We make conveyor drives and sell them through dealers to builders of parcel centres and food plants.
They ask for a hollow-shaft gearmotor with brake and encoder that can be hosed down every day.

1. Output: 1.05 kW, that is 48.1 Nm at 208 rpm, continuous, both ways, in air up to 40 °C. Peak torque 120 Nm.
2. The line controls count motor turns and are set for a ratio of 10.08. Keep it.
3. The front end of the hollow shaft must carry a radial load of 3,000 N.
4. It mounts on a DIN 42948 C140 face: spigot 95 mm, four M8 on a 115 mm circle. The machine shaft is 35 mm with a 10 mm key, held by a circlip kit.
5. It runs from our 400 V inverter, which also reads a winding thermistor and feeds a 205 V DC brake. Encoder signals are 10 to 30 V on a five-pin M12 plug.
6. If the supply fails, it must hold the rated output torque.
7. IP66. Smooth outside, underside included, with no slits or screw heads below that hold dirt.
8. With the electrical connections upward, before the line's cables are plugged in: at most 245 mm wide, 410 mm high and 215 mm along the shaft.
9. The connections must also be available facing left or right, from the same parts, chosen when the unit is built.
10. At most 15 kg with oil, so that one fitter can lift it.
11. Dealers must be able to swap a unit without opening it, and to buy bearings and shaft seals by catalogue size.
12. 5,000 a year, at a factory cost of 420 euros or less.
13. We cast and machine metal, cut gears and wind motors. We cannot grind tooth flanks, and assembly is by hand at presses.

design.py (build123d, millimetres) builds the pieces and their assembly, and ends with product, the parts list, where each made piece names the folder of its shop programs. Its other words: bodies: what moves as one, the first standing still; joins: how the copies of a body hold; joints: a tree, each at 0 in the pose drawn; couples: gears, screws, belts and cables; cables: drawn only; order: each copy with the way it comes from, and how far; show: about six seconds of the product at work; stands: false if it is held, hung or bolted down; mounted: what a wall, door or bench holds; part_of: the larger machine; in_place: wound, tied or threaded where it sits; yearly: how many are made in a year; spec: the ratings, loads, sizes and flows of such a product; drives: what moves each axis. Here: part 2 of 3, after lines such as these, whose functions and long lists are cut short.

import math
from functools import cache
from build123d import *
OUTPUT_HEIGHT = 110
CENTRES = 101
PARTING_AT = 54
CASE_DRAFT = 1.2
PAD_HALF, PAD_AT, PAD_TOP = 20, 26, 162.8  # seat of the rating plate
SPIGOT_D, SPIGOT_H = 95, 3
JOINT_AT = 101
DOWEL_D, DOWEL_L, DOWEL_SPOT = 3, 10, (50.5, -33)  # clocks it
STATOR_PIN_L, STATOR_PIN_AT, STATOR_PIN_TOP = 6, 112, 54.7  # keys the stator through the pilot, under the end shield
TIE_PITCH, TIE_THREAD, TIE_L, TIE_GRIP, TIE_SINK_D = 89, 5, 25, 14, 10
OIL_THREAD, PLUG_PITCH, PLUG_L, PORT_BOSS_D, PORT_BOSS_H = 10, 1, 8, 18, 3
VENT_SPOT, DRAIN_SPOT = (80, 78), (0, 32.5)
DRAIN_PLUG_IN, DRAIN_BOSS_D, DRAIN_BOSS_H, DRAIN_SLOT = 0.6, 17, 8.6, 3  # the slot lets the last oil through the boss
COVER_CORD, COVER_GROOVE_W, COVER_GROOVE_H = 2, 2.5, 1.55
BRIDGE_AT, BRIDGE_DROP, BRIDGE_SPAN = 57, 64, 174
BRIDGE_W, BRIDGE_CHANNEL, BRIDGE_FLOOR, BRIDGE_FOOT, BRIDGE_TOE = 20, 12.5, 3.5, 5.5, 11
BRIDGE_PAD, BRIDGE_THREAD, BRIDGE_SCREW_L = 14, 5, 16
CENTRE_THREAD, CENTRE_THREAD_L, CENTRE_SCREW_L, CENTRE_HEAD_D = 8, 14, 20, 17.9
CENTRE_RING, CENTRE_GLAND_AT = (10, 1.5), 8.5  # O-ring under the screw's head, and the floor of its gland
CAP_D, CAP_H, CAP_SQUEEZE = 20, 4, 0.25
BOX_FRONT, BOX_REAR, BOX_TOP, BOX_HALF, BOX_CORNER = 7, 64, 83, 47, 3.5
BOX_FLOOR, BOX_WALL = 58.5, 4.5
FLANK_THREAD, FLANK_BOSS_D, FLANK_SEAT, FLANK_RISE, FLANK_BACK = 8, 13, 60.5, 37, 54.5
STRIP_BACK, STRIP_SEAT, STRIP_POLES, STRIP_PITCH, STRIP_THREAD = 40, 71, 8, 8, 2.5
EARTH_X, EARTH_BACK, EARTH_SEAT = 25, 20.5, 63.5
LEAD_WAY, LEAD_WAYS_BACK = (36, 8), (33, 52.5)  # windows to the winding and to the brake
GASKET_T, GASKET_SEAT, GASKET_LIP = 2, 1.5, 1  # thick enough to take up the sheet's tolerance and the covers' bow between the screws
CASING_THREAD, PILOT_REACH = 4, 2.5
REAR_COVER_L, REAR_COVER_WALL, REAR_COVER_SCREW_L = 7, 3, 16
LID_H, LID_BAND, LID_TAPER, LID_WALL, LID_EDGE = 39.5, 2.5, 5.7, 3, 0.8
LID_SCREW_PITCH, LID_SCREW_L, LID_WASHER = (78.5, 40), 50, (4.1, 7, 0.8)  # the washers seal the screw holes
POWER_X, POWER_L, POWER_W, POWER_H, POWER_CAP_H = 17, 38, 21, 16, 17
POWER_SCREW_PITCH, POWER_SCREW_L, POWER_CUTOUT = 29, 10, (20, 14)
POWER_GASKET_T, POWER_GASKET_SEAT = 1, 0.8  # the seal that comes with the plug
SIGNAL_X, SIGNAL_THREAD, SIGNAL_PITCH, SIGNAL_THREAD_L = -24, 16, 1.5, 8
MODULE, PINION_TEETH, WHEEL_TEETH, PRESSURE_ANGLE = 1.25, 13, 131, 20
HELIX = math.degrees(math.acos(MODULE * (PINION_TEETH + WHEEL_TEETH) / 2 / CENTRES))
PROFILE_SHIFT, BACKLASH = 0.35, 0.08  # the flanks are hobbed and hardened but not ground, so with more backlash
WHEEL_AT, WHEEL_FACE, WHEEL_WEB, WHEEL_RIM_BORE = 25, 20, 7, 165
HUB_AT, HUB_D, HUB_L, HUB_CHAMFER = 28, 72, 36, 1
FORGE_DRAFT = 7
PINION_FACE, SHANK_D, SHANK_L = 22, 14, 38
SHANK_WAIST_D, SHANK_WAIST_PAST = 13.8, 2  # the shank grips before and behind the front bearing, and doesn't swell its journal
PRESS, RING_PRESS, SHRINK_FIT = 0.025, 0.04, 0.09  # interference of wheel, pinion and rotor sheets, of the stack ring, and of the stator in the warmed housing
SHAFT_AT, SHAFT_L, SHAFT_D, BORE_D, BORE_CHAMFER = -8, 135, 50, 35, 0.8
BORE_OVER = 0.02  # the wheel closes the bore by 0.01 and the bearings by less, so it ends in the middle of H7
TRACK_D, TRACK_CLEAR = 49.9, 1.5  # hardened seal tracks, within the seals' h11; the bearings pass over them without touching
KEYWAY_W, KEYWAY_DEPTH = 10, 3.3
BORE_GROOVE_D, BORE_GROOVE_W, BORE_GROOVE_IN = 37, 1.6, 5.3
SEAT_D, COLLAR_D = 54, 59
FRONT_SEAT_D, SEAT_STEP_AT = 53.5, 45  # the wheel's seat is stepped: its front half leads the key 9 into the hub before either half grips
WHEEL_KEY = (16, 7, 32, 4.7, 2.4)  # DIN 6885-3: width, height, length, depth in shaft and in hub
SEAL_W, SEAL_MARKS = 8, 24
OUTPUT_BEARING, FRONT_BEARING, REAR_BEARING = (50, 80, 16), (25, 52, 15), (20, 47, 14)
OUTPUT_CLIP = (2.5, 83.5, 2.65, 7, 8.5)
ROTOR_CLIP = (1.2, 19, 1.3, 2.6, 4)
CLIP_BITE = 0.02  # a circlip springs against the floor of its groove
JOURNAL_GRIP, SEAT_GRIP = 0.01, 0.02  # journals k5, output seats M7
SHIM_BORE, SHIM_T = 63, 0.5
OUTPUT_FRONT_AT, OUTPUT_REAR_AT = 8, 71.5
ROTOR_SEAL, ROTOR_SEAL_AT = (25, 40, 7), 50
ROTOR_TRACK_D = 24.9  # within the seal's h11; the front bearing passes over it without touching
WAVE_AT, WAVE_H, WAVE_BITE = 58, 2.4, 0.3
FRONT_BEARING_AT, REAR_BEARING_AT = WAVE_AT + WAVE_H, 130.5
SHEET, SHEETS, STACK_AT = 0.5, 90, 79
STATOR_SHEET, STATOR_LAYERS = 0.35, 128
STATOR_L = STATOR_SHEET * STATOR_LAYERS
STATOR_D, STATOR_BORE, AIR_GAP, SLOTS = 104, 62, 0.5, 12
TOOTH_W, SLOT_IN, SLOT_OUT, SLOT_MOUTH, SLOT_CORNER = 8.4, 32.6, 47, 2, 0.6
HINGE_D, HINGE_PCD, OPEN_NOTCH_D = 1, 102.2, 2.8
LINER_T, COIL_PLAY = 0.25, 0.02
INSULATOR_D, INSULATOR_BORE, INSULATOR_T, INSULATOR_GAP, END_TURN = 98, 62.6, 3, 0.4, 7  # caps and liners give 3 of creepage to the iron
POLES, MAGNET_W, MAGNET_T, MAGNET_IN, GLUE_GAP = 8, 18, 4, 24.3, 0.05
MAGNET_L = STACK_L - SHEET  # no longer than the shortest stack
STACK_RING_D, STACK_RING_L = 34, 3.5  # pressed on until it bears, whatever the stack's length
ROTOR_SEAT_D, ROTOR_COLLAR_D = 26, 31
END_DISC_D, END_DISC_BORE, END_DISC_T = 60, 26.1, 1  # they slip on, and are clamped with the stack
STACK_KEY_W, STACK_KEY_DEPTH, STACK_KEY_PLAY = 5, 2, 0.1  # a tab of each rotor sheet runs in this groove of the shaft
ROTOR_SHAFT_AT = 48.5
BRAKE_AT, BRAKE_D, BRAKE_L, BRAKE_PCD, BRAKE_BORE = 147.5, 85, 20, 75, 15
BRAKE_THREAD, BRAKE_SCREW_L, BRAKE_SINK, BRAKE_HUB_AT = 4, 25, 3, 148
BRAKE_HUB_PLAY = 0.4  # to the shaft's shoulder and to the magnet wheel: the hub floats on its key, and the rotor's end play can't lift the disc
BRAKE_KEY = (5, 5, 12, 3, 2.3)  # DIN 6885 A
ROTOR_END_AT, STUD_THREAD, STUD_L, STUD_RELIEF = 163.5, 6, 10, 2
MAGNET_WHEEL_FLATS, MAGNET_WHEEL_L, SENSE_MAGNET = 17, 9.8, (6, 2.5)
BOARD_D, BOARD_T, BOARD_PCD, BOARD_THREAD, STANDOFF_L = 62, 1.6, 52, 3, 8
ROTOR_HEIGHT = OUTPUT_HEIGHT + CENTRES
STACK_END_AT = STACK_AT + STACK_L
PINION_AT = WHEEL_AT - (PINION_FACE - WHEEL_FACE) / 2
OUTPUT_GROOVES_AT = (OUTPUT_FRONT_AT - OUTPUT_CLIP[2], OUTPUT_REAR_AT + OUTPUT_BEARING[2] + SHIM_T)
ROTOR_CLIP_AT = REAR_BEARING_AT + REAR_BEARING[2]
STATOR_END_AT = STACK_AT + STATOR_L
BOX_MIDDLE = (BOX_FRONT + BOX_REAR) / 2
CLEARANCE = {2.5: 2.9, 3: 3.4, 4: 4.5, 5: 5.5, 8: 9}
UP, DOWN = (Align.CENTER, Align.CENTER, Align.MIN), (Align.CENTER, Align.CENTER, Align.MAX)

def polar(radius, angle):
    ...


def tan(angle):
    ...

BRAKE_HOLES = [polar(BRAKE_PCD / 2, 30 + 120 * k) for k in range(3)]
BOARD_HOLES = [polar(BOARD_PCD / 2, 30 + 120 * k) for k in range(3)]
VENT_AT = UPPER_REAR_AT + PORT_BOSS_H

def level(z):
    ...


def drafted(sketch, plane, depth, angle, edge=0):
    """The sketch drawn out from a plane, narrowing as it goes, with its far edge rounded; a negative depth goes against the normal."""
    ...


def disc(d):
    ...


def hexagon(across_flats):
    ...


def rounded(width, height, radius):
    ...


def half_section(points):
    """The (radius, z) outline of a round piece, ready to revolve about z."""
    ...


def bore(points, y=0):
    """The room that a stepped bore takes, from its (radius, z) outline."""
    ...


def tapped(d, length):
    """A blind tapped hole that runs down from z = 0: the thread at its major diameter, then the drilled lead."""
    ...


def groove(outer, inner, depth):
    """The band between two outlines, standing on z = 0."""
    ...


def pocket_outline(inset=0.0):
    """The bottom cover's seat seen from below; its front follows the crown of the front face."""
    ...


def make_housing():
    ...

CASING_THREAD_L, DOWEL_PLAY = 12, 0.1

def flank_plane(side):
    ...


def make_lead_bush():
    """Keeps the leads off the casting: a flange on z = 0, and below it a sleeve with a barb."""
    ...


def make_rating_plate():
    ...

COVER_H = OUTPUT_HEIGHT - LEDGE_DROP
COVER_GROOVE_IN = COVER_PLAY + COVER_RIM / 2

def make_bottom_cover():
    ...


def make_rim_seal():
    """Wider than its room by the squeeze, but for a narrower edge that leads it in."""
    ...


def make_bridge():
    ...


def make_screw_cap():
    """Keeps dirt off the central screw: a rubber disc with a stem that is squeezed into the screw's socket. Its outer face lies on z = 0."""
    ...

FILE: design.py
# ================================================================ Gear stage and shafts
TRANSVERSE_MODULE = 2 * CENTRES / (PINION_TEETH + WHEEL_TEETH)


def tip_radius(teeth, shift):
    return TRANSVERSE_MODULE * teeth / 2 + MODULE * (1 + shift)


def twist(teeth, length):
    """Degrees by which a helical tooth winds on over a length."""
    return math.degrees(length * tan(HELIX) / (TRANSVERSE_MODULE * teeth / 2))


def helical_teeth(teeth, shift, face, hand):
    """An involute gear from z = 0 to face, with a tooth on +x at z = 0; hand 1 is right, -1 left."""
    pitch, tip = TRANSVERSE_MODULE * teeth / 2, tip_radius(teeth, shift)
    pressure = math.atan(tan(PRESSURE_ANGLE) / math.cos(math.radians(HELIX)))
    base, root = pitch * math.cos(pressure), tip - 2.25 * MODULE
    thickness = TRANSVERSE_MODULE * (math.pi / 2 + 2 * shift * tan(PRESSURE_ANGLE)) - BACKLASH

    def half_angle(radius):
        roll = math.acos(min(base / radius, 1))
        return math.degrees(thickness / 2 / pitch + math.tan(pressure) - pressure - math.tan(roll) + roll)

    rising, falling = ([polar(r, side * half_angle(r)) for r in (root + (tip - root) * k / 6 for k in range(7))] for side in (-1, 1))
    with BuildLine() as tooth:
        Spline(*rising)
        RadiusArc(rising[-1], falling[-1], -tip)
        Spline(*falling[::-1])
        RadiusArc(falling[0], polar(root, 360 / teeth - half_angle(root)), -root)
    outline = Wire([edge.rotate(Axis.Z, 360 * k / teeth) for k in range(teeth) for edge in tooth.edges()])
    return Solid.extrude_linear_with_rotation(Face(outline), (0, 0, 0), (0, 0, face), hand * twist(teeth, face))


WHEEL_TIP = tip_radius(WHEEL_TEETH, -PROFILE_SHIFT)
PINION_TIP = tip_radius(PINION_TEETH, PROFILE_SHIFT)
HUB_FRONT, HUB_STEP, HUB_REAR = HUB_AT - WHEEL_AT, SEAT_STEP_AT - WHEEL_AT, HUB_AT + HUB_L - WHEEL_AT
WEB_FRONT, WEB_REAR = (WHEEL_FACE - WHEEL_WEB) / 2, (WHEEL_FACE + WHEEL_WEB) / 2
FORGE_STOCK, KEYWAY_ROOT = 1.5, 0.5


def wheel_forging():
    """The dished blank: rim, web and hub, parted in the middle of the web."""
    lean, middle, rim, hub, hole = tan(FORGE_DRAFT), WHEEL_FACE / 2, WHEEL_RIM_BORE / 2, HUB_D / 2, SEAT_D / 2 - FORGE_STOCK
    low, high, first, last = -FORGE_STOCK, WHEEL_FACE + FORGE_STOCK, HUB_FRONT - FORGE_STOCK, HUB_REAR + FORGE_STOCK
    outside, waist = WHEEL_TIP + FORGE_STOCK, (first + last) / 2
    with BuildSketch(Plane.XZ) as section:
        with BuildLine():
            Polyline((hole, first), (hub + 2, first), (hub + 2 + lean * (WEB_FRONT - first), WEB_FRONT), (rim - lean * (WEB_FRONT - low), WEB_FRONT), (rim, low), (outside, low),
                     (outside + lean * (middle - low), middle), (outside, high), (rim, high), (rim - lean * (high - WEB_REAR), WEB_REAR), (hub + lean * (last - WEB_REAR), WEB_REAR),
                     (hub, last), (hole, last), (hole - lean * (last - waist), waist), close=True)
        make_face()
        fillet(section.vertices().filter_by(lambda v: abs(abs(v.Y - middle) - WHEEL_WEB / 2) < 0.01), 3.5)
        fillet(section.vertices().filter_by(lambda v: min(abs(v.Y - z) for z in (low, high, first, last)) < 0.01), 1.5)
    with BuildPart() as forging:
        revolve(section.sketch, Axis.Z)
    return forging.part


def make_wheel():
    hole, front, (key_w, _, _, _, key_depth) = SEAT_D / 2, FRONT_SEAT_D / 2, WHEEL_KEY
    with BuildPart() as wheel:
        add(wheel_forging())
        revolve(half_section([(front + HUB_CHAMFER, HUB_FRONT), (HUB_D / 2 + 10, HUB_FRONT), (HUB_D / 2 + 10, 0), (WHEEL_TIP - 4, 0), (WHEEL_TIP - 4, WHEEL_FACE), (HUB_D / 2 + 10, WHEEL_FACE),
                              (HUB_D / 2 + 10, HUB_REAR), (hole + HUB_CHAMFER, HUB_REAR), (hole, HUB_REAR - HUB_CHAMFER), (hole, HUB_STEP), (front, HUB_STEP - 1),
                              (front, HUB_FRONT + HUB_CHAMFER)]), Axis.Z, mode=Mode.INTERSECT)
        with BuildSketch():
            RectangleRounded(hole + key_depth, key_w, KEYWAY_ROOT, align=(Align.MIN, Align.CENTER))
        extrude(amount=2 * HUB_L, both=True, mode=Mode.SUBTRACT)
        add(helical_teeth(WHEEL_TEETH, -PROFILE_SHIFT, WHEEL_FACE, -1) - Cylinder(WHEEL_TIP - 5, 3 * WHEEL_FACE, mode=Mode.PRIVATE))
    return wheel.part


SHANK_START = ROTOR_SHAFT_AT - PINION_AT
PINION_NECK_D = 15.6
SHANK_WAIST = (FRONT_BEARING_AT - SHANK_WAIST_PAST - PINION_AT, FRONT_BEARING_AT + FRONT_BEARING[2] + SHANK_WAIST_PAST - PINION_AT)


def pinion_shank():
    """From the teeth rearward: a neck that stops on the rotor shaft's end, then the two pressed lands with the waist between them, and the lead-in."""
    neck, shank, waist, end = PINION_NECK_D / 2, (SHANK_D + PRESS) / 2, SHANK_WAIST_D / 2, SHANK_START + SHANK_L
    first, last = SHANK_WAIST
    return [(neck, PINION_FACE), (neck, SHANK_START), (shank, SHANK_START), (shank, first), (waist, first + 1), (waist, last - 1), (shank, last), (shank, end - 1.5), (shank - 0.5, end)]


def make_pinion():
    with BuildPart() as pinion:
        add(helical_teeth(PINION_TEETH, PROFILE_SHIFT, PINION_FACE, 1))
        add(bore(pinion_shank()))
    return pinion.part


TRACK_ENDS_AT = (OUTPUT_FRONT_AT - TRACK_CLEAR, OUTPUT_REAR_AT + OUTPUT_BEARING[2] + TRACK_CLEAR)


def hollow_shaft_outside():
    """Seal track, bearing seat, the two steps of the wheel's seat, collar, then the rear bearing seat and seal track."""
    track, journal, front, seat, collar = (d / 2 for d in (TRACK_D, SHAFT_D + JOURNAL_GRIP, FRONT_SEAT_D + PRESS, SEAT_D + PRESS, COLLAR_D))
    (first, last), end = TRACK_ENDS_AT, SHAFT_AT + SHAFT_L
    steps = [(track - 0.6, SHAFT_AT), (track, SHAFT_AT + 1.5), (track, first), (journal, first + 0.5), (journal, HUB_AT + 0.5), (front - 0.6, HUB_AT + 0.5), (front, HUB_AT + 2),
             (front, SEAT_STEP_AT + 0.5), (seat, SEAT_STEP_AT + 1.5), (seat, HUB_AT + HUB_L), (collar, HUB_AT + HUB_L),
             (collar, OUTPUT_REAR_AT), (journal, OUTPUT_REAR_AT), (journal, last - 0.5), (track, last), (track, end - 1.5), (track - 0.6, end)]
    return [(r, at - SHAFT_AT) for r, at in steps]


WHEEL_KEY_AT = HUB_AT + HUB_L / 2 + 0.5


def make_hollow_shaft():
    hole, (key_w, key_h, key_l, key_depth, _) = (BORE_D + BORE_OVER) / 2, WHEEL_KEY
    with BuildPart() as shaft:
        add(bore(hollow_shaft_outside()))
        add(bore([(hole + BORE_CHAMFER, 0), (hole, BORE_CHAMFER), (hole, SHAFT_L - BORE_CHAMFER), (hole + BORE_CHAMFER, SHAFT_L)]), mode=Mode.SUBTRACT)
        with Locations((0, 0, BORE_GROOVE_IN + BORE_GROOVE_W / 2), (0, 0, SHAFT_L - BORE_GROOVE_IN - BORE_GROOVE_W / 2)):
            Cylinder(BORE_GROOVE_D / 2, BORE_GROOVE_W, mode=Mode.SUBTRACT)
        Box(BORE_D / 2 + KEYWAY_DEPTH, KEYWAY_W, SHAFT_L, align=(Align.MIN, Align.CENTER, Align.MIN), mode=Mode.SUBTRACT)
        with BuildSketch(Plane((key_depth - SEAT_D / 2, 0, WHEEL_KEY_AT - SHAFT_AT), x_dir=(0, 0, 1), z_dir=(-1, 0, 0))):
            SlotOverall(key_l, key_w)
        extrude(amount=key_h, mode=Mode.SUBTRACT)
    return shaft.part


SPACER_BORE, SPACER_L = SHAFT_D + 0.2, HUB_AT - OUTPUT_FRONT_AT - OUTPUT_BEARING[2]


def make_spacer():
    with BuildPart() as spacer:
        Cylinder(COLLAR_D / 2, SPACER_L, align=UP)
        Hole(SPACER_BORE / 2)
    return spacer.part


def rotor_shaft_outside():
    """Seal track and front bearing, collar, seat of the sheets, rear bearing, brake hub."""
    front, collar, seat, rear, hub = (d / 2 for d in (FRONT_BEARING[0] + JOURNAL_GRIP, ROTOR_COLLAR_D, ROTOR_SEAT_D + PRESS, REAR_BEARING[0] + JOURNAL_GRIP, BRAKE_BORE - 0.02))
    collar_at, sheets_at, shoulder_at = FRONT_BEARING_AT + FRONT_BEARING[2], STACK_AT - END_DISC_T, BRAKE_HUB_AT - BRAKE_HUB_PLAY
    track, track_end = ROTOR_TRACK_D / 2, FRONT_BEARING_AT - TRACK_CLEAR
    steps = [(track - 0.6, ROTOR_SHAFT_AT), (track, ROTOR_SHAFT_AT + 1.5), (track, track_end), (front, track_end + 0.5),
             (front, collar_at), (collar, collar_at), (collar, sheets_at), (seat, sheets_at),
             (seat, REAR_BEARING_AT - 1.5), (seat - 0.4, REAR_BEARING_AT), (rear, REAR_BEARING_AT), (rear, shoulder_at - 0.6), (rear - 0.3, shoulder_at), (hub, shoulder_at),
             (hub, ROTOR_END_AT - 0.5), (hub - 0.5, ROTOR_END_AT)]
    return [(r, at - ROTOR_SHAFT_AT) for r, at in steps]


BRAKE_KEY_AT = (BRAKE_HUB_AT + ROTOR_END_AT) / 2
STACK_KEY_AT, STACK_KEY_L = (STACK_AT + REAR_BEARING_AT) / 2, REAR_BEARING_AT - STACK_AT + STACK_KEY_W
STUD_THREAD_L, CENTRE_HOLE_D = STUD_L + 2, 6.6
SOCKET_L, SOCKET_DRILL = SHANK_L + 3, 13.7


def make_rotor_shaft():
    socket, (key_w, key_h, key_l, key_depth, _) = SHANK_D / 2, BRAKE_KEY
    drill = SOCKET_DRILL / 2
    with BuildPart() as shaft:
        add(bore(rotor_shaft_outside()))
        revolve(half_section([(0, 0), (socket + 0.3, 0), (socket, 0.3), (socket, SOCKET_L - 1), (drill, SOCKET_L - 1), (drill, SOCKET_L), (0, SOCKET_L + drill * tan(20))]), Axis.Z, mode=Mode.SUBTRACT)
        with Locations(level(ROTOR_CLIP_AT - ROTOR_SHAFT_AT)):
            add(groove(disc(ROTOR_COLLAR_D), disc(ROTOR_CLIP[1]), ROTOR_CLIP[2]), mode=Mode.SUBTRACT)
        with Locations(level(ROTOR_END_AT - ROTOR_SHAFT_AT)):
            add(tapped(STUD_THREAD, STUD_THREAD_L), mode=Mode.SUBTRACT)
            Cone(0, CENTRE_HOLE_D / 2, CENTRE_HOLE_D / 2 / tan(30), align=DOWN, mode=Mode.SUBTRACT)
        with BuildSketch(Plane((ROTOR_SEAT_D / 2 - STACK_KEY_DEPTH, 0, STACK_KEY_AT - ROTOR_SHAFT_AT), x_dir=(0, 0, 1), z_dir=(1, 0, 0))):
            SlotOverall(STACK_KEY_L, STACK_KEY_W)
        extrude(amount=ROTOR_COLLAR_D, mode=Mode.SUBTRACT)
        with BuildSketch(Plane((BRAKE_BORE / 2 - key_depth, 0, BRAKE_KEY_AT - ROTOR_SHAFT_AT), x_dir=(0, 0, 1), z_dir=(1, 0, 0))):
            SlotOverall(key_l, key_w)
        extrude(amount=key_h, mode=Mode.SUBTRACT)
    return shaft.part


# ================================================================ Stator and rotor
SLOT_TURN = 180 / SLOTS
ROTOR_HOLE_D, ROTOR_HOLE_PCD = 4, 37
ROTOR_HOLES = [polar(ROTOR_HOLE_PCD / 2, 180 / POLES + 90 * k) for k in range(4)]


SLOT_ANGLES = [SLOT_TURN + 360 * k / SLOTS for k in range(SLOTS)]
OPEN_SLOT = SLOTS * 3 // 4  # opposite the pin, a notch in the rim takes the hinge's place, and the chain opens
HINGE_HOLES = [(polar(STATOR_D / 2, angle), OPEN_NOTCH_D) if k == OPEN_SLOT else (polar(HINGE_PCD / 2, angle), HINGE_D) for k, angle in enumerate(SLOT_ANGLES)]


def half_slot(inset=0.0, gap=0.0):
    """The room beside the tooth on +x, on its +y side: inset from tip, tooth and yoke, and gap short of the slot's middle."""
    with BuildSketch() as room:
        with Locations((SLOT_IN + inset, TOOTH_W / 2 + inset)):
            Rectangle(SLOT_OUT, SLOT_OUT, align=Align.MIN)
        Circle(SLOT_OUT - inset, mode=Mode.INTERSECT)
        with Locations(polar(gap, SLOT_TURN - 90)):
            Rectangle(STATOR_D, STATOR_D, rotation=SLOT_TURN, align=Align.MIN, mode=Mode.SUBTRACT)
        fillet(room.vertices().group_by(Axis.Y)[0], SLOT_CORNER - inset)
    return room.sketch


@cache
def slot_outline():
    """A slot with its mouth; its middle is +x."""
    half = Rot(0, 0, -SLOT_TURN) * half_slot()
    with BuildSketch() as slot:
        add(half)
        add(mirror(half, Plane.XZ, mode=Mode.PRIVATE))
        with Locations((SLOT_IN, 0)):
            Rectangle(2 * (SLOT_IN + 1) - STATOR_BORE, SLOT_MOUTH)
        fillet(slot.vertices().filter_by(lambda v: v.X > SLOT_IN and abs(abs(v.Y) - SLOT_MOUTH / 2) < 0.01), SLOT_CORNER)
    return slot.sketch


def yoke_cuts():
    """The sheared joints, from each slot into its hinge hole."""
    return [[polar(SLOT_OUT - 0.5, angle), polar((HINGE_PCD - HINGE_D) / 2 + 0.2, angle)] for angle in SLOT_ANGLES]


def stator_notch():
    """Lines the sheets up as they are stacked, and takes the stator's pin."""
    with BuildSketch() as notch:
        with Locations((0, STATOR_PIN_TOP - STATOR_PIN_L - 0.3)):
            RectangleRounded(DOWEL_D + DOWEL_PLAY, STATOR_PIN_L - 1, 0.3, align=(Align.CENTER, Align.MIN))
    return notch.sketch


def stator_sheet_outline():
    with BuildSketch() as sheet:
        Circle((STATOR_D + SHRINK_FIT) / 2)
        Circle(STATOR_BORE / 2, mode=Mode.SUBTRACT)
        with PolarLocations(0, SLOTS, SLOT_TURN):
            add(slot_outline(), mode=Mode.SUBTRACT)
        for spot, d in HINGE_HOLES:
            with Locations(spot):
                Circle(d / 2, mode=Mode.SUBTRACT)
        add(stator_notch(), mode=Mode.SUBTRACT)
    return sheet.sketch


def make_stator_sheet():
    with BuildPart() as sheet:
        extrude(stator_sheet_outline(), amount=STATOR_SHEET)
    return sheet.part


LINER_L = STATOR_L + 2 * INSULATOR_T
FLAPS_T = COIL_PLAY + 2 * LINER_T


def make_slot_liner():
    """Wraps one side of a coil all round, so that it shuts the slot's mouth. After winding, its two flaps are folded over each other in the slot's middle,
    where they part the phases, and run on between the end turns. The tooth points along +x; z = 0 is the middle of the stack."""
    with BuildPart() as liner:
        extrude(half_slot(0, COIL_PLAY), amount=LINER_L / 2 + END_TURN - 0.5, both=True)
        extrude(half_slot(LINER_T, FLAPS_T), amount=LINER_L, both=True, mode=Mode.SUBTRACT)
        with Locations(*[Location((*polar(FLAPS_T, SLOT_TURN - 90), side * (LINER_L / 2 + END_TURN / 2)), (0, 0, SLOT_TURN)) for side in (1, -1)]):
            Box(STATOR_D, STATOR_D, END_TURN, align=(Align.MIN, Align.MAX, Align.CENTER), mode=Mode.SUBTRACT)
    return liner.part


def make_winding_cap():
    """Covers one end of the tooth on +x, and keeps its coil between an inner and an outer wall."""
    with BuildSketch() as outer_wall:
        Circle(INSULATOR_D / 2 - 0.2)
        Circle(SLOT_OUT + 0.1, mode=Mode.SUBTRACT)
        Rectangle(STATOR_D, 20, align=(Align.MIN, Align.CENTER), mode=Mode.INTERSECT)
    with BuildPart() as cap:
        with BuildSketch():
            Circle(INSULATOR_D / 2)
            Circle(INSULATOR_BORE / 2, mode=Mode.SUBTRACT)
            apex = INSULATOR_GAP / 2 / math.sin(math.radians(SLOT_TURN))
            Polygon((apex, 0), *[(apex + STATOR_D, side * STATOR_D * tan(SLOT_TURN)) for side in (-1, 1)], align=None, mode=Mode.INTERSECT)
            with Locations(Rot(0, 0, SLOT_TURN), Rot(0, 0, -SLOT_TURN)):
                add(slot_outline(), mode=Mode.SUBTRACT)
        extrude(amount=INSULATOR_T)
        add(drafted(rounded(1.2, 13, 0.4), Plane((SLOT_IN - 0.65, 0, INSULATOR_T)), END_TURN, 0.6))
        add(drafted(outer_wall.sketch, level(INSULATOR_T), END_TURN, 1))
    return cap.part


def make_coil():
    """The winding of one tooth, which points along +x; z = 0 is the middle of the stack."""
    inset = LINER_T + COIL_PLAY
    with BuildPart() as coil:
        for radial in (SLOT_IN + inset, SLOT_OUT):
            with BuildSketch(Plane.YZ.offset(radial)):
                half = radial * tan(SLOT_TURN) - (FLAPS_T + COIL_PLAY) / math.cos(math.radians(SLOT_TURN))
                RectangleRounded(2 * half, LINER_L + 2 * END_TURN, min(half - TOOTH_W / 2, END_TURN))
        loft()
        Cylinder(SLOT_OUT - inset, 2 * LINER_L, mode=Mode.INTERSECT)
        Box(2 * STATOR_D, TOOTH_W + 2 * inset, LINER_L, mode=Mode.SUBTRACT)
    return coil.part


def magnet_pocket():
    """The pocket for the magnet on +x, with an air barrier at each end."""
    inner, outer, half = MAGNET_IN - GLUE_GAP, MAGNET_IN + MAGNET_T + GLUE_GAP, MAGNET_W / 2 + GLUE_GAP
    side = [(inner, half + 0.3), (outer, half + 0.8)]
    with BuildSketch() as pocket:
        Polygon(*[(x, -y) for x, y in side], *side[::-1], align=None)
        fillet(pocket.vertices(), 0.4)
    return pocket.sketch


def rotor_bore():
    """With the tab that carries the torque, on +y."""
    with BuildSketch() as hole:
        Circle(ROTOR_SEAT_D / 2)
        with Locations((0, ROTOR_SEAT_D / 2)):
            RectangleRounded(STACK_KEY_W - STACK_KEY_PLAY, 2 * (STACK_KEY_DEPTH - 0.3), 0.3, mode=Mode.SUBTRACT)
    return hole.sketch


def rotor_sheet_outline():
    with BuildSketch() as sheet:
        Circle(STATOR_BORE / 2 - AIR_GAP)
        add(rotor_bore(), mode=Mode.SUBTRACT)
        with PolarLocations(0, POLES):
            add(magnet_pocket(), mode=Mode.SUBTRACT)
        with Locations(*ROTOR_HOLES):
            Circle(ROTOR_HOLE_D / 2, mode=Mode.SUBTRACT)  # for the stacking pins
    return sheet.sketch


def make_rotor_sheet():
    with BuildPart() as sheet:
        extrude(rotor_sheet_outline(), amount=SHEET)
    return sheet.part


def make_end_disc():
    with BuildPart() as end_disc:
        Cylinder(END_DISC_D / 2, END_DISC_T, align=UP)
        Hole(END_DISC_BORE / 2)
    return end_disc.part


STACK_RING_BORE, STACK_RING_LEAD = ROTOR_SEAT_D + PRESS - RING_PRESS, 0.4


def make_stack_ring():
    with BuildPart() as ring:
        Cylinder(STACK_RING_D / 2, STACK_RING_L, align=UP)
        Hole(STACK_RING_BORE / 2)
        chamfer(ring.edges().group_by(Axis.Z)[0].sort_by(SortBy.RADIUS)[0], STACK_RING_LEAD)
    return ring.part


# ================================================================ Encoder
MAGNET_POCKET_D, STUD_NECK_D, STUD_CHAMFER = SENSE_MAGNET[0] + 0.1, 4.7, 0.7
HEXAGON_FACE_D, HEXAGON_CHAMFER = MAGNET_WHEEL_FLATS - 1, 30


def make_magnet_wheel():
    """A hexagon with a stud: it screws into the rotor shaft, keeps the brake hub on its seat and carries the encoder's magnet."""
    stud, neck, face, drop = STUD_THREAD / 2, STUD_NECK_D / 2, HEXAGON_FACE_D / 2, 2 * tan(HEXAGON_CHAMFER)
    with BuildPart() as wheel:
        extrude(hexagon(MAGNET_WHEEL_FLATS), amount=MAGNET_WHEEL_L)
        add(bore([(face, 0), (face + 2, drop), (face + 2, MAGNET_WHEEL_L - drop), (face, MAGNET_WHEEL_L)]), mode=Mode.INTERSECT)
        add(bore([(stud - STUD_CHAMFER, -STUD_L), (stud, STUD_CHAMFER - STUD_L), (stud, -STUD_RELIEF), (neck, -STUD_RELIEF), (neck, 0)]))
        with Locations(level(MAGNET_WHEEL_L)):
            Cylinder(MAGNET_POCKET_D / 2, SENSE_MAGNET[1], align=DOWN, mode=Mode.SUBTRACT)
    return wheel.part


BOARD_HOLE_D, SOCKET_RISE, SOCKET_PITCH = 3.2, 26.5, 1.25


def make_encoder_board():
    with BuildPart() as board:
        Cylinder(BOARD_D / 2, BOARD_T, align=UP)
        with Locations(*BOARD_HOLES):
            Hole(BOARD_HOLE_D / 2)
    return board.part


# ================================================================ Bought parts
def shank(d, length):
    return bore([(0.38 * d, -length), (d / 2, 0.12 * d - length), (d / 2, 0)])


def make_cap_screw(d, length):
    """ISO 4762."""
    head, socket = {3: (5.5, 2.5), 4: (7, 3), 5: (8.5, 4)}[d]
    with BuildPart() as screw:
        Cylinder(head / 2, d, align=UP)
        chamfer(screw.edges().group_by(Axis.Z)[-1], 0.09 * d)
        add(shank(d, length))
        extrude(level(d) * hexagon(socket), amount=-0.55 * d, mode=Mode.SUBTRACT)
    return screw.part


def make_hexagon_screw(length):
    """ISO 4017 M4."""
    with BuildPart() as screw:
        extrude(hexagon(7), amount=2.8)
        add(bore([(3.5, 0), (4.2, 0.45), (4.2, 2.35), (3.4, 2.8)]), mode=Mode.INTERSECT)
        add(shank(CASING_THREAD, length))
    return screw.part


def make_pan_screw(d, length):
    """ISO 7045."""
    head, height = {2.5: (5, 2.1), 3: (5.6, 2.4), 4: (8, 3.1)}[d]
    with BuildPart() as screw:
        Cylinder(head / 2, height, align=UP)
        fillet(screw.edges().group_by(Axis.Z)[-1], 0.5 * height)
        add(shank(d, length))
        with Locations(Location((0, 0, height)), Location((0, 0, height), (0, 0, 90))):
            Box(0.55 * head, 0.2 * d, 0.55 * height, align=DOWN, mode=Mode.SUBTRACT)
    return screw.part


def make_centre_screw():
    """ISO 10642 M8."""
    with BuildPart() as screw:
        add(shank(CENTRE_THREAD, CENTRE_SCREW_L))
        Cone(CENTRE_THREAD / 2, CENTRE_HEAD_D / 2, (CENTRE_HEAD_D - CENTRE_THREAD) / 2, align=DOWN)
        extrude(hexagon(5), amount=-3.5, mode=Mode.SUBTRACT)
    return screw.part


def plug_stem(d):
    return bore([(d / 2 - 0.7, -PLUG_L), (d / 2, 0.7 - PLUG_L), (d / 2, -1.5), (d / 2 - 0.8, -1.5), (d / 2 - 0.8, 0)])


def make_screw_plug(d):
    """DIN 908."""
    with BuildPart() as plug:
        Cylinder(d / 2 + 2, 3, align=UP)
        chamfer(plug.edges().group_by(Axis.Z)[-1], 0.5)
        add(plug_stem(d))
        extrude(level(3) * hexagon(d / 2), amount=-d / 2, mode=Mode.SUBTRACT)
    return plug.part


def make_taper_plug(d):
    """DIN 906, with its socket on z = 0; the thread's taper is left off."""
    with BuildPart() as plug:
        Cylinder(d / 2, PLUG_L, align=UP)
        chamfer(plug.edges().group_by(Axis.Z)[-1], 0.7)
        extrude(hexagon(d / 2), amount=4, mode=Mode.SUBTRACT)
    return plug.part


def make_vent():
    with BuildPart() as vent:
        extrude(hexagon(14), amount=4)
        add(bore([(4, 4), (4, 6), (6, 6), (6, 11), (4.5, 12.5)]))
        add(plug_stem(OIL_THREAD))
        add(bore([(2, -PLUG_L), (2, 6)]), mode=Mode.SUBTRACT)
        with Locations((0, 0, 5)):
            Cylinder(0.75, 10, rotation=(0, 90, 0), mode=Mode.SUBTRACT)
    return vent.part


def make_ring(inside, outside, thickness):
    with BuildPart() as ring:
        Cylinder(outside / 2, thickness, align=UP)
        Hole(inside / 2)
    return ring.part


def ball_row(size):
    """Radius of a bearing's balls, and of the circle that they run on."""
    d, outside, _ = size
    return 0.145 * (outside - d), (d + outside) / 4


def make_inner_ring(size):
    (d, outside, width), (ball, row) = size, ball_row(size)
    with BuildPart() as ring:
        add(make_ring(d, d + 0.32 * (outside - d), width))
        chamfer(ring.edges().filter_by(GeomType.CIRCLE).group_by(SortBy.RADIUS)[0], 0.6)
        with Locations(level(width / 2)):
            Torus(row, ball + 0.02, mode=Mode.SUBTRACT)
    return ring.part


def make_outer_ring(size, greased=False):
    """With its balls and cage; in a greased bearing they run behind a shield on each side."""
    (d, outside, width), (ball, row) = size, ball_row(size)
    land, rim = (outside - 0.3 * (outside - d)) / 2, outside / 2
    with BuildPart() as ring:
        revolve(half_section([(land, 0), (rim - 0.5, 0), (rim, 0.5), (rim, width - 0.5), (rim - 0.5, width), (land, width)]), Axis.Z)
        if greased:
            with Locations(level(width / 2)):
                Torus(row, ball)  # the room that balls and cage sweep
            with Locations(level(0.6), level(width - 1)):
                add(make_ring(d + 0.32 * (outside - d) + 0.2, 2 * land + 1, 0.4))
        else:
            with Locations(level(width / 2)):
                with PolarLocations(row, round(1.87 * row / ball)):
                    Sphere(ball, rotation=(0, 90, 0))
            with Locations(level(width / 2 - 0.5)):
                add(make_ring(2 * row - ball / 2, 2 * row + ball / 2, 1))
    return ring.part


def make_circlip(size, way):
    """DIN 472 in a bore (way -1) or DIN 471 on a shaft (way 1), as it sits in its groove."""
    thickness, groove_d, _, back, lug = size
    seat, gap, ear = groove_d / 2 - way * CLIP_BITE, 1.1 * lug, 0.8 * lug
    with BuildPart() as clip:
        with BuildSketch():
            Circle(seat + lug)
            Circle(seat - lug, mode=Mode.SUBTRACT)
            with Locations((0, way * 0.2 * back)):
                Circle(seat + way * 0.8 * back, mode=Mode.INTERSECT if way > 0 else Mode.SUBTRACT)
            with Locations((0, -seat)):
                RectangleRounded(gap + 2 * ear, 2 * lug, 0.2 * lug)
            Circle(seat, mode=Mode.SUBTRACT if way > 0 else Mode.INTERSECT)
            Rectangle(gap, groove_d, align=(Align.CENTER, Align.MAX), mode=Mode.SUBTRACT)
            with Locations(*[(side * (gap + ear) / 2, -seat - way * 0.55 * lug) for side in (1, -1)]):
                Circle(0.19 * lug, mode=Mode.SUBTRACT)
        extrude(amount=thickness)
    return clip.part


def make_wave_spring():
    """Higher than its room, so that it presses on the front bearing's outer ring."""

    def crest_line(radius):
        wave = (WAVE_H + WAVE_BITE - 0.6) / 2
        return Edge.make_spline([(*polar(radius, a), wave + wave * math.cos(math.radians(3 * a))) for a in range(0, 360, 10)], periodic=True)

    with BuildPart() as spring:
        extrude(Face.make_surface_from_curves(crest_line(43.5 / 2), crest_line(51.6 / 2)), amount=0.6, dir=(0, 0, 1))
    return spring.part


def make_key(size):
    width, height, length, *_ = size
    with BuildPart() as key:
        with BuildSketch():
            SlotOverall(length, width)
        extrude(amount=height)
        chamfer(key.edges().filter_by(Axis.Z, reverse=True), 0.3)
    return key.part

def make_shaft_seal(d, outside, width, marks=0):
    """DIN 3760 with a dust lip: the closed face lies on z = 0, the sprung lip faces the oil at +z."""
    shaft, rim = d / 2, outside / 2
    case = [(rim - 0.3, 0), (rim, 0.4), (rim, width - 0.7), (rim - 0.5, width), (rim - 1.8, width), (rim - 2, 0.3 * width)]
    lips = [(0.3, 0.3), (0.25, 0.42), (0.3, 0.56), (0.3, 0.76), (0.36, 0.8), (0.36, 0.88), (0.3, 0.95), (0.23, 0.95), (0, 0.72), (0.16, 0.3), (0.16, 0.18), (0, 0.08), (0, 0)]  # lips and case at their nominal sizes, without the oversize that grips
    with BuildPart() as seal:
        revolve(half_section([*case, *[(shaft + a * width, b * width) for a, b in lips]]), Axis.Z)
        with Locations(level(0.66 * width)):
            Torus(shaft + 0.34 * width, 0.07 * width)  # garter spring
        if marks:
            add(make_ring(d + 3, outside - 9, 0.3), mode=Mode.SUBTRACT)  # the face lies a little deeper inside its rim
            for radius in (shaft + 2.6, rim - 3.4):
                with PolarLocations(radius, marks):
                    Box(2.2, 0.6, 1.4, mode=Mode.SUBTRACT)  # prints of the mould's pins
    return seal.part


def make_cord(outline, d):
    """An O-ring laid along the middle of its groove."""
    path = outline.wire()
    with BuildPart() as cord:
        with BuildSketch(Plane(path @ 0, z_dir=path % 0)):
            Circle(d / 2)
        sweep(path=path)
    return cord.part


def make_o_ring(inside, cord):
    with BuildPart() as ring:
        Torus((inside + cord) / 2, cord / 2)
    return ring.part


def make_block(x, y, z):
    with BuildPart() as block:
        Box(x, y, z, align=UP)
        chamfer(block.edges().filter_by(Axis.Z), 0.3)
    return block.part


def make_sense_magnet():
    with BuildPart() as magnet:
        Cylinder(SENSE_MAGNET[0] / 2, SENSE_MAGNET[1], align=UP)
    return magnet.part


def make_dowel(length):
    """ISO 2338."""
    with BuildPart() as dowel:
        Cylinder(DOWEL_D / 2, length, align=UP)
        chamfer(dowel.edges().filter_by(GeomType.CIRCLE), 0.3)
    return dowel.part


BRAKE_FLANGE, BRAKE_DISC, BRAKE_PLATE, BRAKE_GAP, BRAKE_HUB_D, BRAKE_SLEEVE = 2, 3, 3.5, 0.15, 25, 7
BRAKE_POLE_FACE = BRAKE_FLANGE + BRAKE_DISC + BRAKE_PLATE + BRAKE_GAP
BRAKE_COIL = (57, 66, 8)  # inside, outside, depth; it lies between the standoffs and the screws, with a wide pole on each side
BRAKE_LEADS, BRAKE_LEAD_BACK = (15, 12), 10.5
STANDOFF_STUD = 6


def make_brake_body():
    """Friction flange, three sleeves and the magnet body; the springs inside it are not drawn."""
    with BuildPart() as body:
        Cylinder(BRAKE_D / 2, BRAKE_FLANGE, align=UP)
        with Locations(level(BRAKE_POLE_FACE)):
            Cylinder(BRAKE_D / 2, BRAKE_L - BRAKE_POLE_FACE, align=UP)
            add(make_ring(*BRAKE_COIL), mode=Mode.SUBTRACT)
        with Locations(*[Location((x, BRAKE_COIL[0] / 2, BRAKE_LEAD_BACK), (-90, 0, 0)) for x in BRAKE_LEADS]):
            Cylinder(1.1, BRAKE_D, align=UP, mode=Mode.SUBTRACT)
        with Locations(*BRAKE_HOLES):
            Cylinder(BRAKE_SLEEVE / 2, BRAKE_L, align=UP)
        Hole(BRAKE_HUB_D / 2 + 1)
        with Locations(level(BRAKE_L)):
            with Locations(*BRAKE_HOLES):
                CounterBoreHole(CLEARANCE[BRAKE_THREAD] / 2, 3.8, BRAKE_SINK)
            with Locations(*BOARD_HOLES):
                Hole(BOARD_THREAD / 2, STANDOFF_STUD + 1.5)
    return body.part


def make_brake_armature():
    with BuildPart() as plate:
        with Locations(level(BRAKE_FLANGE + BRAKE_DISC)):
            add(make_ring(BRAKE_HUB_D + 2, BRAKE_D - 1, BRAKE_PLATE))
        with Locations(*BRAKE_HOLES):
            Cylinder(BRAKE_SLEEVE / 2 + 0.1, BRAKE_L, align=UP, mode=Mode.SUBTRACT)
    return plate.part


def make_brake_disc():
    key_w, _, _, _, key_depth = BRAKE_KEY
    with BuildPart() as rotor:
        with Locations(level(BRAKE_FLANGE)):
            Cylinder((BRAKE_PCD - BRAKE_SLEEVE) / 2 - 1, BRAKE_DISC, align=UP)
        with Locations(level(BRAKE_HUB_AT - BRAKE_AT)):
            Cylinder(BRAKE_HUB_D / 2, ROTOR_END_AT - BRAKE_HUB_AT - BRAKE_HUB_PLAY, align=UP)
        Cylinder(BRAKE_BORE / 2, BRAKE_L, align=UP, mode=Mode.SUBTRACT)
        Box(BRAKE_BORE / 2 + key_depth, key_w, BRAKE_L, align=(Align.MIN, Align.CENTER, Align.MIN), mode=Mode.SUBTRACT)
    return rotor.part


STANDOFF_M = 3  # both threads, major diameter
STANDOFF_PITCH = 0.5  # thread pitch
STANDOFF_AF = 5.5  # width across flats
STANDOFF_DEPTH = 6  # female thread depth


def make_standoff():
    up, down = (Align.CENTER, Align.CENTER, Align.MIN), (Align.CENTER, Align.CENTER, Align.MAX)
    with BuildPart() as standoff:
        Cylinder(0.59 * STANDOFF_AF, STANDOFF_L, align=up)
        chamfer(standoff.edges().filter_by(GeomType.CIRCLE), 0.08 * STANDOFF_AF)  # turned ends, which cut the hexagon's corners
        with BuildSketch():
            RegularPolygon(STANDOFF_AF / 2, 6, major_radius=False, rotation=30)
        extrude(amount=STANDOFF_L, mode=Mode.INTERSECT)
        with Locations((0, 0, STANDOFF_L)):
            Cylinder(STANDOFF_M / 2, STANDOFF_DEPTH, align=down, mode=Mode.SUBTRACT)  # female thread, at its major diameter
        Cylinder(STANDOFF_M / 2 - 0.65 * STANDOFF_PITCH, 1.5 * STANDOFF_PITCH, align=down)  # undercut
        with Locations((0, 0, -1.5 * STANDOFF_PITCH)):
            Cylinder(STANDOFF_M / 2, STANDOFF_STUD - 1.5 * STANDOFF_PITCH, align=down)  # stud
        chamfer(standoff.edges().group_by(Axis.Z)[0], 0.6 * STANDOFF_PITCH)
    return standoff.part


STRIP_L = 63  # length
STRIP_W = 16.5  # width, along the wires
STRIP_H = 13  # height
STRIP_HOLE = 2.7  # fixing hole between poles
STRIP_TUBE = 4.4  # brass tube diameter
STRIP_BORE = 2.8  # wire hole
STRIP_SCREW = 2.5  # clamp screw thread
STRIP_HEAD = 4.0  # clamp screw's head, slotted, held in its shaft
STRIP_SY = 4.2  # screws from the middle, along the wires


def make_strip_housing():
    mid = 1.2 + STRIP_TUBE / 2
    with BuildPart() as housing:
        with BuildSketch():
            Rectangle(STRIP_L - 2, STRIP_HOLE + 2.4)  # the web that joins the poles
        extrude(amount=2.5)
        with GridLocations(STRIP_PITCH, 1, STRIP_POLES, 1):
            Box(STRIP_PITCH - 1, STRIP_W, mid + STRIP_TUBE / 2 + 0.8, align=(Align.CENTER, Align.CENTER, Align.MIN))
            with Locations((0, -STRIP_SY), (0, STRIP_SY)):
                Cylinder(STRIP_HEAD / 2 + 1.05, STRIP_H, align=(Align.CENTER, Align.CENTER, Align.MIN))
        with GridLocations(STRIP_PITCH, 1, STRIP_POLES - 1, 1):
            Cylinder(STRIP_HOLE / 2, 3 * STRIP_H, mode=Mode.SUBTRACT)  # for the fixing screws, whose heads sit between the towers
        with GridLocations(STRIP_PITCH, 1, STRIP_POLES, 1):
            with Locations(Location((0, 0, mid), (90, 0, 0))):
                Cylinder(STRIP_TUBE / 2 + 0.03, STRIP_W + 1, mode=Mode.SUBTRACT)
            with Locations((0, -STRIP_SY, mid), (0, STRIP_SY, mid)):
                Cylinder(STRIP_SCREW / 2 + 0.5, STRIP_H, align=(Align.CENTER, Align.CENTER, Align.MIN), mode=Mode.SUBTRACT)
            with Locations((0, -STRIP_SY, mid + STRIP_TUBE / 2), (0, STRIP_SY, mid + STRIP_TUBE / 2)):
                Cylinder(STRIP_HEAD / 2 + 0.25, STRIP_H, align=(Align.CENTER, Align.CENTER, Align.MIN), mode=Mode.SUBTRACT)  # room for the head to come down
    return housing.part


def make_strip_tubes():
    with BuildPart() as tubes:
        with GridLocations(STRIP_PITCH, 1, STRIP_POLES, 1):
            with Locations(Location((0, 0, 1.2 + STRIP_TUBE / 2), (90, 0, 0))):
                Cylinder(STRIP_TUBE / 2, STRIP_W - 4)
                Cylinder(STRIP_BORE / 2, STRIP_W, mode=Mode.SUBTRACT)
            with Locations((0, -STRIP_SY, 1.2 + STRIP_TUBE / 2), (0, STRIP_SY, 1.2 + STRIP_TUBE / 2)):
                Cylinder(STRIP_SCREW / 2 + 0.03, STRIP_H, align=(Align.CENTER, Align.CENTER, Align.MIN), mode=Mode.SUBTRACT)
    return tubes.part


def make_strip_screws():
    tip = 1.2 + STRIP_TUBE / 2 + STRIP_BORE / 2
    with BuildPart() as screws:
        with GridLocations(STRIP_PITCH, 1, STRIP_POLES, 1):
            with Locations((0, -STRIP_SY, tip), (0, STRIP_SY, tip)):
                Cylinder(STRIP_SCREW / 2, STRIP_H - 1.5 - tip, align=(Align.CENTER, Align.CENTER, Align.MIN))
            with Locations((0, -STRIP_SY, STRIP_H - 1.5), (0, STRIP_SY, STRIP_H - 1.5)):
                Cylinder(STRIP_HEAD / 2, 0.7 * STRIP_SCREW, align=(Align.CENTER, Align.CENTER, Align.MAX))
                Box(STRIP_HEAD + 1, 0.8, 1.8, mode=Mode.SUBTRACT)
    return screws.part


STRIP_WIRE_H, STRIP_BLOCK_H = 1.2 + STRIP_TUBE / 2, 2 + STRIP_TUBE
LUG_T, LUG_LENGTH, LUG_BARREL = 0.75, 12, 3.3


def make_earth_lug():
    with BuildPart() as lug:
        Cylinder(4, LUG_T, align=UP)
        Box(7, 2.8, LUG_T, align=(Align.MIN, Align.CENTER, Align.MIN))
        Hole(2.15)
        with BuildSketch(Plane.YZ.offset(6.2)):
            with Locations((0, LUG_BARREL / 2)):
                Circle(LUG_BARREL / 2)
                Circle(LUG_BARREL / 2 - LUG_T, mode=Mode.SUBTRACT)
        extrude(amount=LUG_LENGTH - 6.2)
    return lug.part


LOCK_WASHER = (4.6, 7.6, 0.9)


def make_lock_washer():
    """DIN 127 B, pressed flat."""
    with BuildPart() as washer:
        add(make_ring(*LOCK_WASHER))
        with Locations(Location((LOCK_WASHER[1] / 2, 0, LOCK_WASHER[2] / 2), (30, 0, 0))):
            Box(LOCK_WASHER[1] / 2, 0.3, 4 * LOCK_WASHER[2], mode=Mode.SUBTRACT)
    return washer.part


# Eight poles round the earth pin, which is longer and makes first. Each stands in a chamber of its own at both ends: 3.1 of air at least, and over 10 of creepage
POWER_PINS, EARTH_PIN, EARTH_LEAD = [(x, y) for y in (-4.7, 0, 4.7) for x in (-7, 0, 7)], 4, 2
POWER_TAIL, POWER_INSERT_H, POWER_PIN_D, POWER_PIN_H, POWER_THREAD_L = 10, 10, 1.6, 11, 8.5
POWER_CHAMBER_D, CRIMP_CHAMBER_D, CRIMP_CHAMBER_L = 3.8, 2.2, 4
LEVER_PIVOT, LEVER_CATCH, LEVER_T, LEVER_GAP = (-2.5, 12.5), (-2.5, 24.5), 1.6, 0.8


def make_power_base():
    """Panel housing of the rectangular plug, with its insert and the lever's pivots."""
    with BuildPart() as base:
        extrude(rounded(POWER_L, POWER_W, 3), amount=POWER_H - 2)
        extrude(level(POWER_H - 2) * rounded(POWER_L + 1.2, POWER_W + 1.2, 3.6), amount=2)
        extrude(level(POWER_H) * rounded(POWER_L - 4.2, POWER_W - 4.2, 1.5), amount=8)
        extrude(rounded(POWER_L - 2 * GASKET_LIP, POWER_W - 2 * GASKET_LIP, 2), amount=POWER_GASKET_SEAT, mode=Mode.SUBTRACT)
        extrude(level(POWER_GASKET_SEAT) * rounded(POWER_CUTOUT[0] - 0.6, POWER_CUTOUT[1] - 0.6, 2), amount=-POWER_TAIL - POWER_GASKET_SEAT)
        with Locations((LEVER_PIVOT[0], 0, LEVER_PIVOT[1])):
            with Locations((0, POWER_W / 2 - 1), (0, 1 - POWER_W / 2)):
                Cylinder(2.5, 2 * (LEVER_GAP + LEVER_T + 1.5), rotation=(90, 0, 0))
        crimp, pin, chamber, tail = CRIMP_CHAMBER_D / 2, POWER_PIN_D / 2, POWER_CHAMBER_D / 2, CRIMP_CHAMBER_L - POWER_TAIL
        with Locations(*POWER_PINS):
            add(bore([(crimp, -POWER_TAIL), (crimp, tail), (pin, tail), (pin, POWER_INSERT_H), (chamber, POWER_INSERT_H), (chamber, 2 * POWER_H)]), mode=Mode.SUBTRACT)
        with GridLocations(POWER_SCREW_PITCH, 1, 2, 1):
            Cylinder(1.5, POWER_THREAD_L, align=UP, mode=Mode.SUBTRACT)
    return base.part


def make_power_gasket():
    with BuildPart() as gasket:
        with BuildSketch():
            RectangleRounded(POWER_L - 2 * GASKET_LIP - 0.3, POWER_W - 2 * GASKET_LIP - 0.3, 2)
            RectangleRounded(*POWER_CUTOUT, 2, mode=Mode.SUBTRACT)
            with GridLocations(POWER_SCREW_PITCH, 1, 2, 1):
                Circle(CLEARANCE[3] / 2, mode=Mode.SUBTRACT)
        extrude(amount=POWER_GASKET_T)
    return gasket.part


def make_power_pins():
    with BuildPart() as pins:
        for k, (x, y) in enumerate(POWER_PINS):
            with Locations((x, y, CRIMP_CHAMBER_L - POWER_TAIL)):
                Cylinder(POWER_PIN_D / 2, POWER_TAIL - CRIMP_CHAMBER_L + POWER_INSERT_H + POWER_PIN_H + EARTH_LEAD * (k == EARTH_PIN), align=UP)
    return pins.part


def make_power_cap():
    with BuildPart() as cap:
        extrude(level(POWER_H + 1.5) * rounded(POWER_L, POWER_W, 3), amount=POWER_CAP_H - 1.5)
        fillet(cap.edges().group_by(Axis.Z)[-1], 1.5)
        extrude(level(POWER_H) * rounded(POWER_L + 1.2, POWER_W + 1.2, 3.6), amount=1.5)
        with Locations((LEVER_CATCH[0], 0, LEVER_CATCH[1])):
            Cylinder(1.7, POWER_W + 2 * (LEVER_GAP + LEVER_T), rotation=(90, 0, 0))
        extrude(level(POWER_H) * rounded(POWER_L - 4, POWER_W - 4, 1.5), amount=POWER_CAP_H - 2, mode=Mode.SUBTRACT)
    return cap.part


def make_power_lever():
    """A stirrup on the housing's pivots; its two cheeks hook over the pins of the cap."""
    inner = POWER_W / 2 + LEVER_GAP
    with BuildPart() as lever:
        with BuildSketch(Plane.XZ) as cheek:
            Polygon((-22.5, 21.5), (-17, 21.5), (-6.4, 9.5), (1, 15.5), (-5, 19.5), (-5, 25), (7, 24.5), (7, 31), (-17, 31), (-22.5, 29), align=None)
            fillet(cheek.vertices().filter_by(lambda v: v.X > -10 and v.Y > POWER_H), 2.4)
            with Locations(LEVER_PIVOT):
                Circle(5)
                Circle(2.55, mode=Mode.SUBTRACT)
            with Locations(LEVER_CATCH):
                Circle(1.72, mode=Mode.SUBTRACT)
        extrude(amount=inner + LEVER_T, both=True)
        Box(POWER_L + 2.4, 2 * inner, 4 * POWER_H, align=UP, mode=Mode.SUBTRACT)
    return lever.part


SIGNAL_H, SIGNAL_TAIL = 12.5, 12
SIGNAL_CORD, SIGNAL_GROOVE_W, SIGNAL_GROOVE_H = 1.2, 1.5, 0.95
SIGNAL_PINS = [*[polar(2.75, 90 * k - 45) for k in range(4)], (0, 0)]  # pins 1 to 5; the coding key, on +x, stands between 1 and 2


def make_signal_shell():
    """IEC 61076-2-101 M12 panel plug."""
    with BuildPart() as shell:
        extrude(hexagon(20), amount=2.5)
        add(make_ring(SIGNAL_THREAD, SIGNAL_THREAD + 2 * SIGNAL_GROOVE_W, SIGNAL_GROOVE_H), mode=Mode.SUBTRACT)
        add(bore([(SIGNAL_THREAD / 2 - 0.8, -SIGNAL_THREAD_L), (SIGNAL_THREAD / 2, 0.8 - SIGNAL_THREAD_L), (SIGNAL_THREAD / 2, 0), (6, 0), (6, SIGNAL_H - 3), (5.1, SIGNAL_H - 2.1), (5.1, SIGNAL_H - 0.4), (4.7, SIGNAL_H)]))
        Hole(4.25)
        with Locations((4, 0, -SIGNAL_THREAD_L)):
            Cylinder(0.7, SIGNAL_THREAD_L + SIGNAL_H - 1, align=UP)  # coding key
    return shell.part


def make_signal_insert():
    with BuildPart() as insert:
        add(bore([(4.25, -SIGNAL_THREAD_L), (4.25, 3)]))
        with Locations((4, 0)):
            Hole(0.7)
        with Locations(*[(x, y, -SIGNAL_TAIL) for x, y in SIGNAL_PINS]):
            Cylinder(0.5, SIGNAL_TAIL + 9, align=UP)
    return insert.part


# ================================================================ Places
def on_axis(height, station, turn=0):
    """A shaft-line piece in the product: its z points rearward and its y up."""
    return Plane((0, station, height), x_dir=(-1, 0, 0), z_dir=(0, 1, 0)).location * Rot(0, 0, turn)


def on_output(station, turn=0):
    return on_axis(OUTPUT_HEIGHT, station, turn)


def on_rotor(station, turn=0):
    return on_axis(ROTOR_HEIGHT, station, turn)


FLIP = Rot(0, 180, 0)
RING_T = 1  # sealing rings under the plugs
BOX_Y = JOINT_AT + BOX_MIDDLE
FLOOR_Z, LID_Z = ROTOR_HEIGHT + BOX_FLOOR, ROTOR_HEIGHT + BOX_TOP
FRONT_WAY_Y, REAR_WAY_Y = (JOINT_AT + back for back in LEAD_WAYS_BACK)
LID_TOP = LID_Z + LID_H
STRIP_Y, STRIP_Z = JOINT_AT + STRIP_BACK, ROTOR_HEIGHT + STRIP_SEAT
EARTH_POST = (-EARTH_X, JOINT_AT + EARTH_BACK, ROTOR_HEIGHT + EARTH_SEAT)
COIL_FRONT_AT, COIL_REAR_AT = STACK_AT - INSULATOR_T - END_TURN, STATOR_END_AT + INSULATOR_T + END_TURN
COIL_MIDDLE = (SLOT_IN + SLOT_OUT) / 2
THERMISTOR, THERMISTOR_TEETH = (3, 6, 1.6), (150, 180, 210)
PINION_TURN = 270 - 180 / PINION_TEETH - twist(PINION_TEETH, WHEEL_AT - PINION_AT)  # a gap faces the wheel's top tooth
PLATE_AT = (PAD_AT + PARTING_AT) / 2

if __name__ == "__main__":
    stator_sheet, rotor_sheet, end_disc = make_stator_sheet(), make_rotor_sheet(), make_end_disc()
    liner, winding_cap, coil = make_slot_liner(), make_winding_cap(), make_coil()
    magnet, thermistor = make_block(MAGNET_T, MAGNET_W, MAGNET_L), make_block(*THERMISTOR)
    output_inner, output_outer, output_clip = make_inner_ring(OUTPUT_BEARING), make_outer_ring(OUTPUT_BEARING), make_circlip(OUTPUT_CLIP, -1)
    output_seal = make_shaft_seal(TRACK_D, OUTPUT_BEARING[1], SEAL_W, SEAL_MARKS)
    tie_screw, bridge_screw = make_cap_screw(TIE_THREAD, TIE_L), make_cap_screw(BRIDGE_THREAD, BRIDGE_SCREW_L)
    brake_screw, power_screw = make_cap_screw(BRAKE_THREAD, BRAKE_SCREW_L), make_cap_screw(3, POWER_SCREW_L)
    lid_screw, rear_screw = make_hexagon_screw(LID_SCREW_L), make_hexagon_screw(REAR_COVER_SCREW_L)
    board_screw, strip_screw, standoff = make_pan_screw(BOARD_THREAD, 6), make_pan_screw(STRIP_THREAD, 12), make_standoff()
    flank_plug, flank_ring, lid_washer = make_screw_plug(FLANK_THREAD), make_ring(8.2, 12, RING_T), make_ring(*LID_WASHER)
    flank_ports = [on_rotor(JOINT_AT) * flank_plane(side).location for side in (-1, 1)]
    vent_port, lead_bush = on_output(VENT_AT) * Pos(VENT_SPOT), make_lead_bush()
    teeth = [360 * k / SLOTS for k in range(SLOTS)]
    power, signal, strip = Pos(POWER_X, BOX_Y, LID_TOP), Pos(SIGNAL_X, BOX_Y, LID_TOP), Pos(0, STRIP_Y, STRIP_Z)
    bridge = Location((0, BRIDGE_AT, OUTPUT_HEIGHT - BRIDGE_DROP), (180, 0, 0))

    assembly = Compound(children=[
        on_output(0) * make_housing(),  # Housing-1
        on_output(PLATE_AT) * Pos(0, PAD_TOP + (PLATE_AT - PAD_AT) * tan(CASE_DRAFT)) * Rot(-90 - CASE_DRAFT, 0, 0) * make_rating_plate(),  # Rating plate-1
        Location() * make_bottom_cover(),  # Bottom cover-1
        Pos(0, 0, COVER_H - COVER_GROOVE_H + COVER_CORD / 2) * make_cord(pocket_outline(COVER_GROOVE_IN), COVER_CORD),  # Cover O-ring-1
        Location() * make_rim_seal(),  # Rim seal-1
        bridge * make_bridge(),  # Bridge-1
        *[bridge * Pos(side * BRIDGE_SPAN / 2, 0, BRIDGE_FOOT) * bridge_screw for side in (1, -1)],  # Bridge screw
        Pos(0, BRIDGE_AT, CENTRE_GLAND_AT - CENTRE_RING[1] / 2) * make_o_ring(*CENTRE_RING),  # Centre O-ring-1
        Pos(0, BRIDGE_AT, CAP_H) * FLIP * make_centre_screw(),  # Centre screw-1
        Pos(0, BRIDGE_AT, 0.2) * make_screw_cap(),  # Screw cap-1
        vent_port * make_ring(10.2, 14, RING_T),  # Oil plug ring-1
        vent_port * Pos(0, 0, RING_T) * make_vent(),  # Vent valve-1
        Pos(*DRAIN_SPOT, DRAIN_PLUG_IN) * make_taper_plug(OIL_THREAD),  # Drain plug-1

        on_output(SHAFT_AT, -90) * make_hollow_shaft(),  # Hollow shaft-1
        Pos(0, WHEEL_KEY_AT, OUTPUT_HEIGHT + SEAT_D / 2 - WHEEL_KEY[3]) * Rot(0, 0, 90) * make_key(WHEEL_KEY),  # Wheel key-1
        on_output(WHEEL_AT, 90) * make_wheel(),  # Wheel-1
        on_output(HUB_AT - SPACER_L) * make_spacer(),  # Spacer-1
        *[on_output(at) * output_inner for at in (OUTPUT_FRONT_AT, OUTPUT_REAR_AT)],  # Output bearing inner
        *[on_output(at) * output_outer for at in (OUTPUT_FRONT_AT, OUTPUT_REAR_AT)],  # Output bearing outer
        on_output(OUTPUT_GROOVES_AT[1] - SHIM_T) * make_ring(SHIM_BORE, OUTPUT_BEARING[1] - 0.2, SHIM_T),  # Shim-1
        *[on_output(at) * output_clip for at in (OUTPUT_FRONT_AT - OUTPUT_CLIP[0], OUTPUT_GROOVES_AT[1])],  # Output circlip
        on_output(-SPIGOT_H) * output_seal,  # Output seal-1
        on_output(JOINT_AT) * FLIP * output_seal,  # Output seal-2

        on_rotor(PINION_AT, PINION_TURN) * make_pinion(),  # Pinion-1
        on_rotor(ROTOR_SHAFT_AT, 90) * make_rotor_shaft(),  # Rotor shaft-1
        *[on_rotor(STACK_AT + k * SHEET) * rotor_sheet for k in range(SHEETS)],  # Rotor sheet
        *[on_rotor(STACK_AT, 360 * k / POLES) * Pos(MAGNET_IN + MAGNET_T / 2, 0) * magnet for k in range(POLES)],  # Magnet
        *[on_rotor(at) * end_disc for at in (STACK_AT - END_DISC_T, STACK_END_AT)],  # End disc
        on_rotor(STACK_END_AT + END_DISC_T) * make_stack_ring(),  # Stack ring-1
        on_rotor(ROTOR_SEAL_AT + ROTOR_SEAL[2]) * FLIP * make_shaft_seal(ROTOR_TRACK_D, *ROTOR_SEAL[1:]),  # Rotor seal-1
        on_rotor(WAVE_AT) * make_wave_spring(),  # Wave spring-1
        on_rotor(FRONT_BEARING_AT) * make_inner_ring(FRONT_BEARING),  # Front bearing inner-1
        on_rotor(FRONT_BEARING_AT) * make_outer_ring(FRONT_BEARING, greased=True),  # Front bearing outer-1
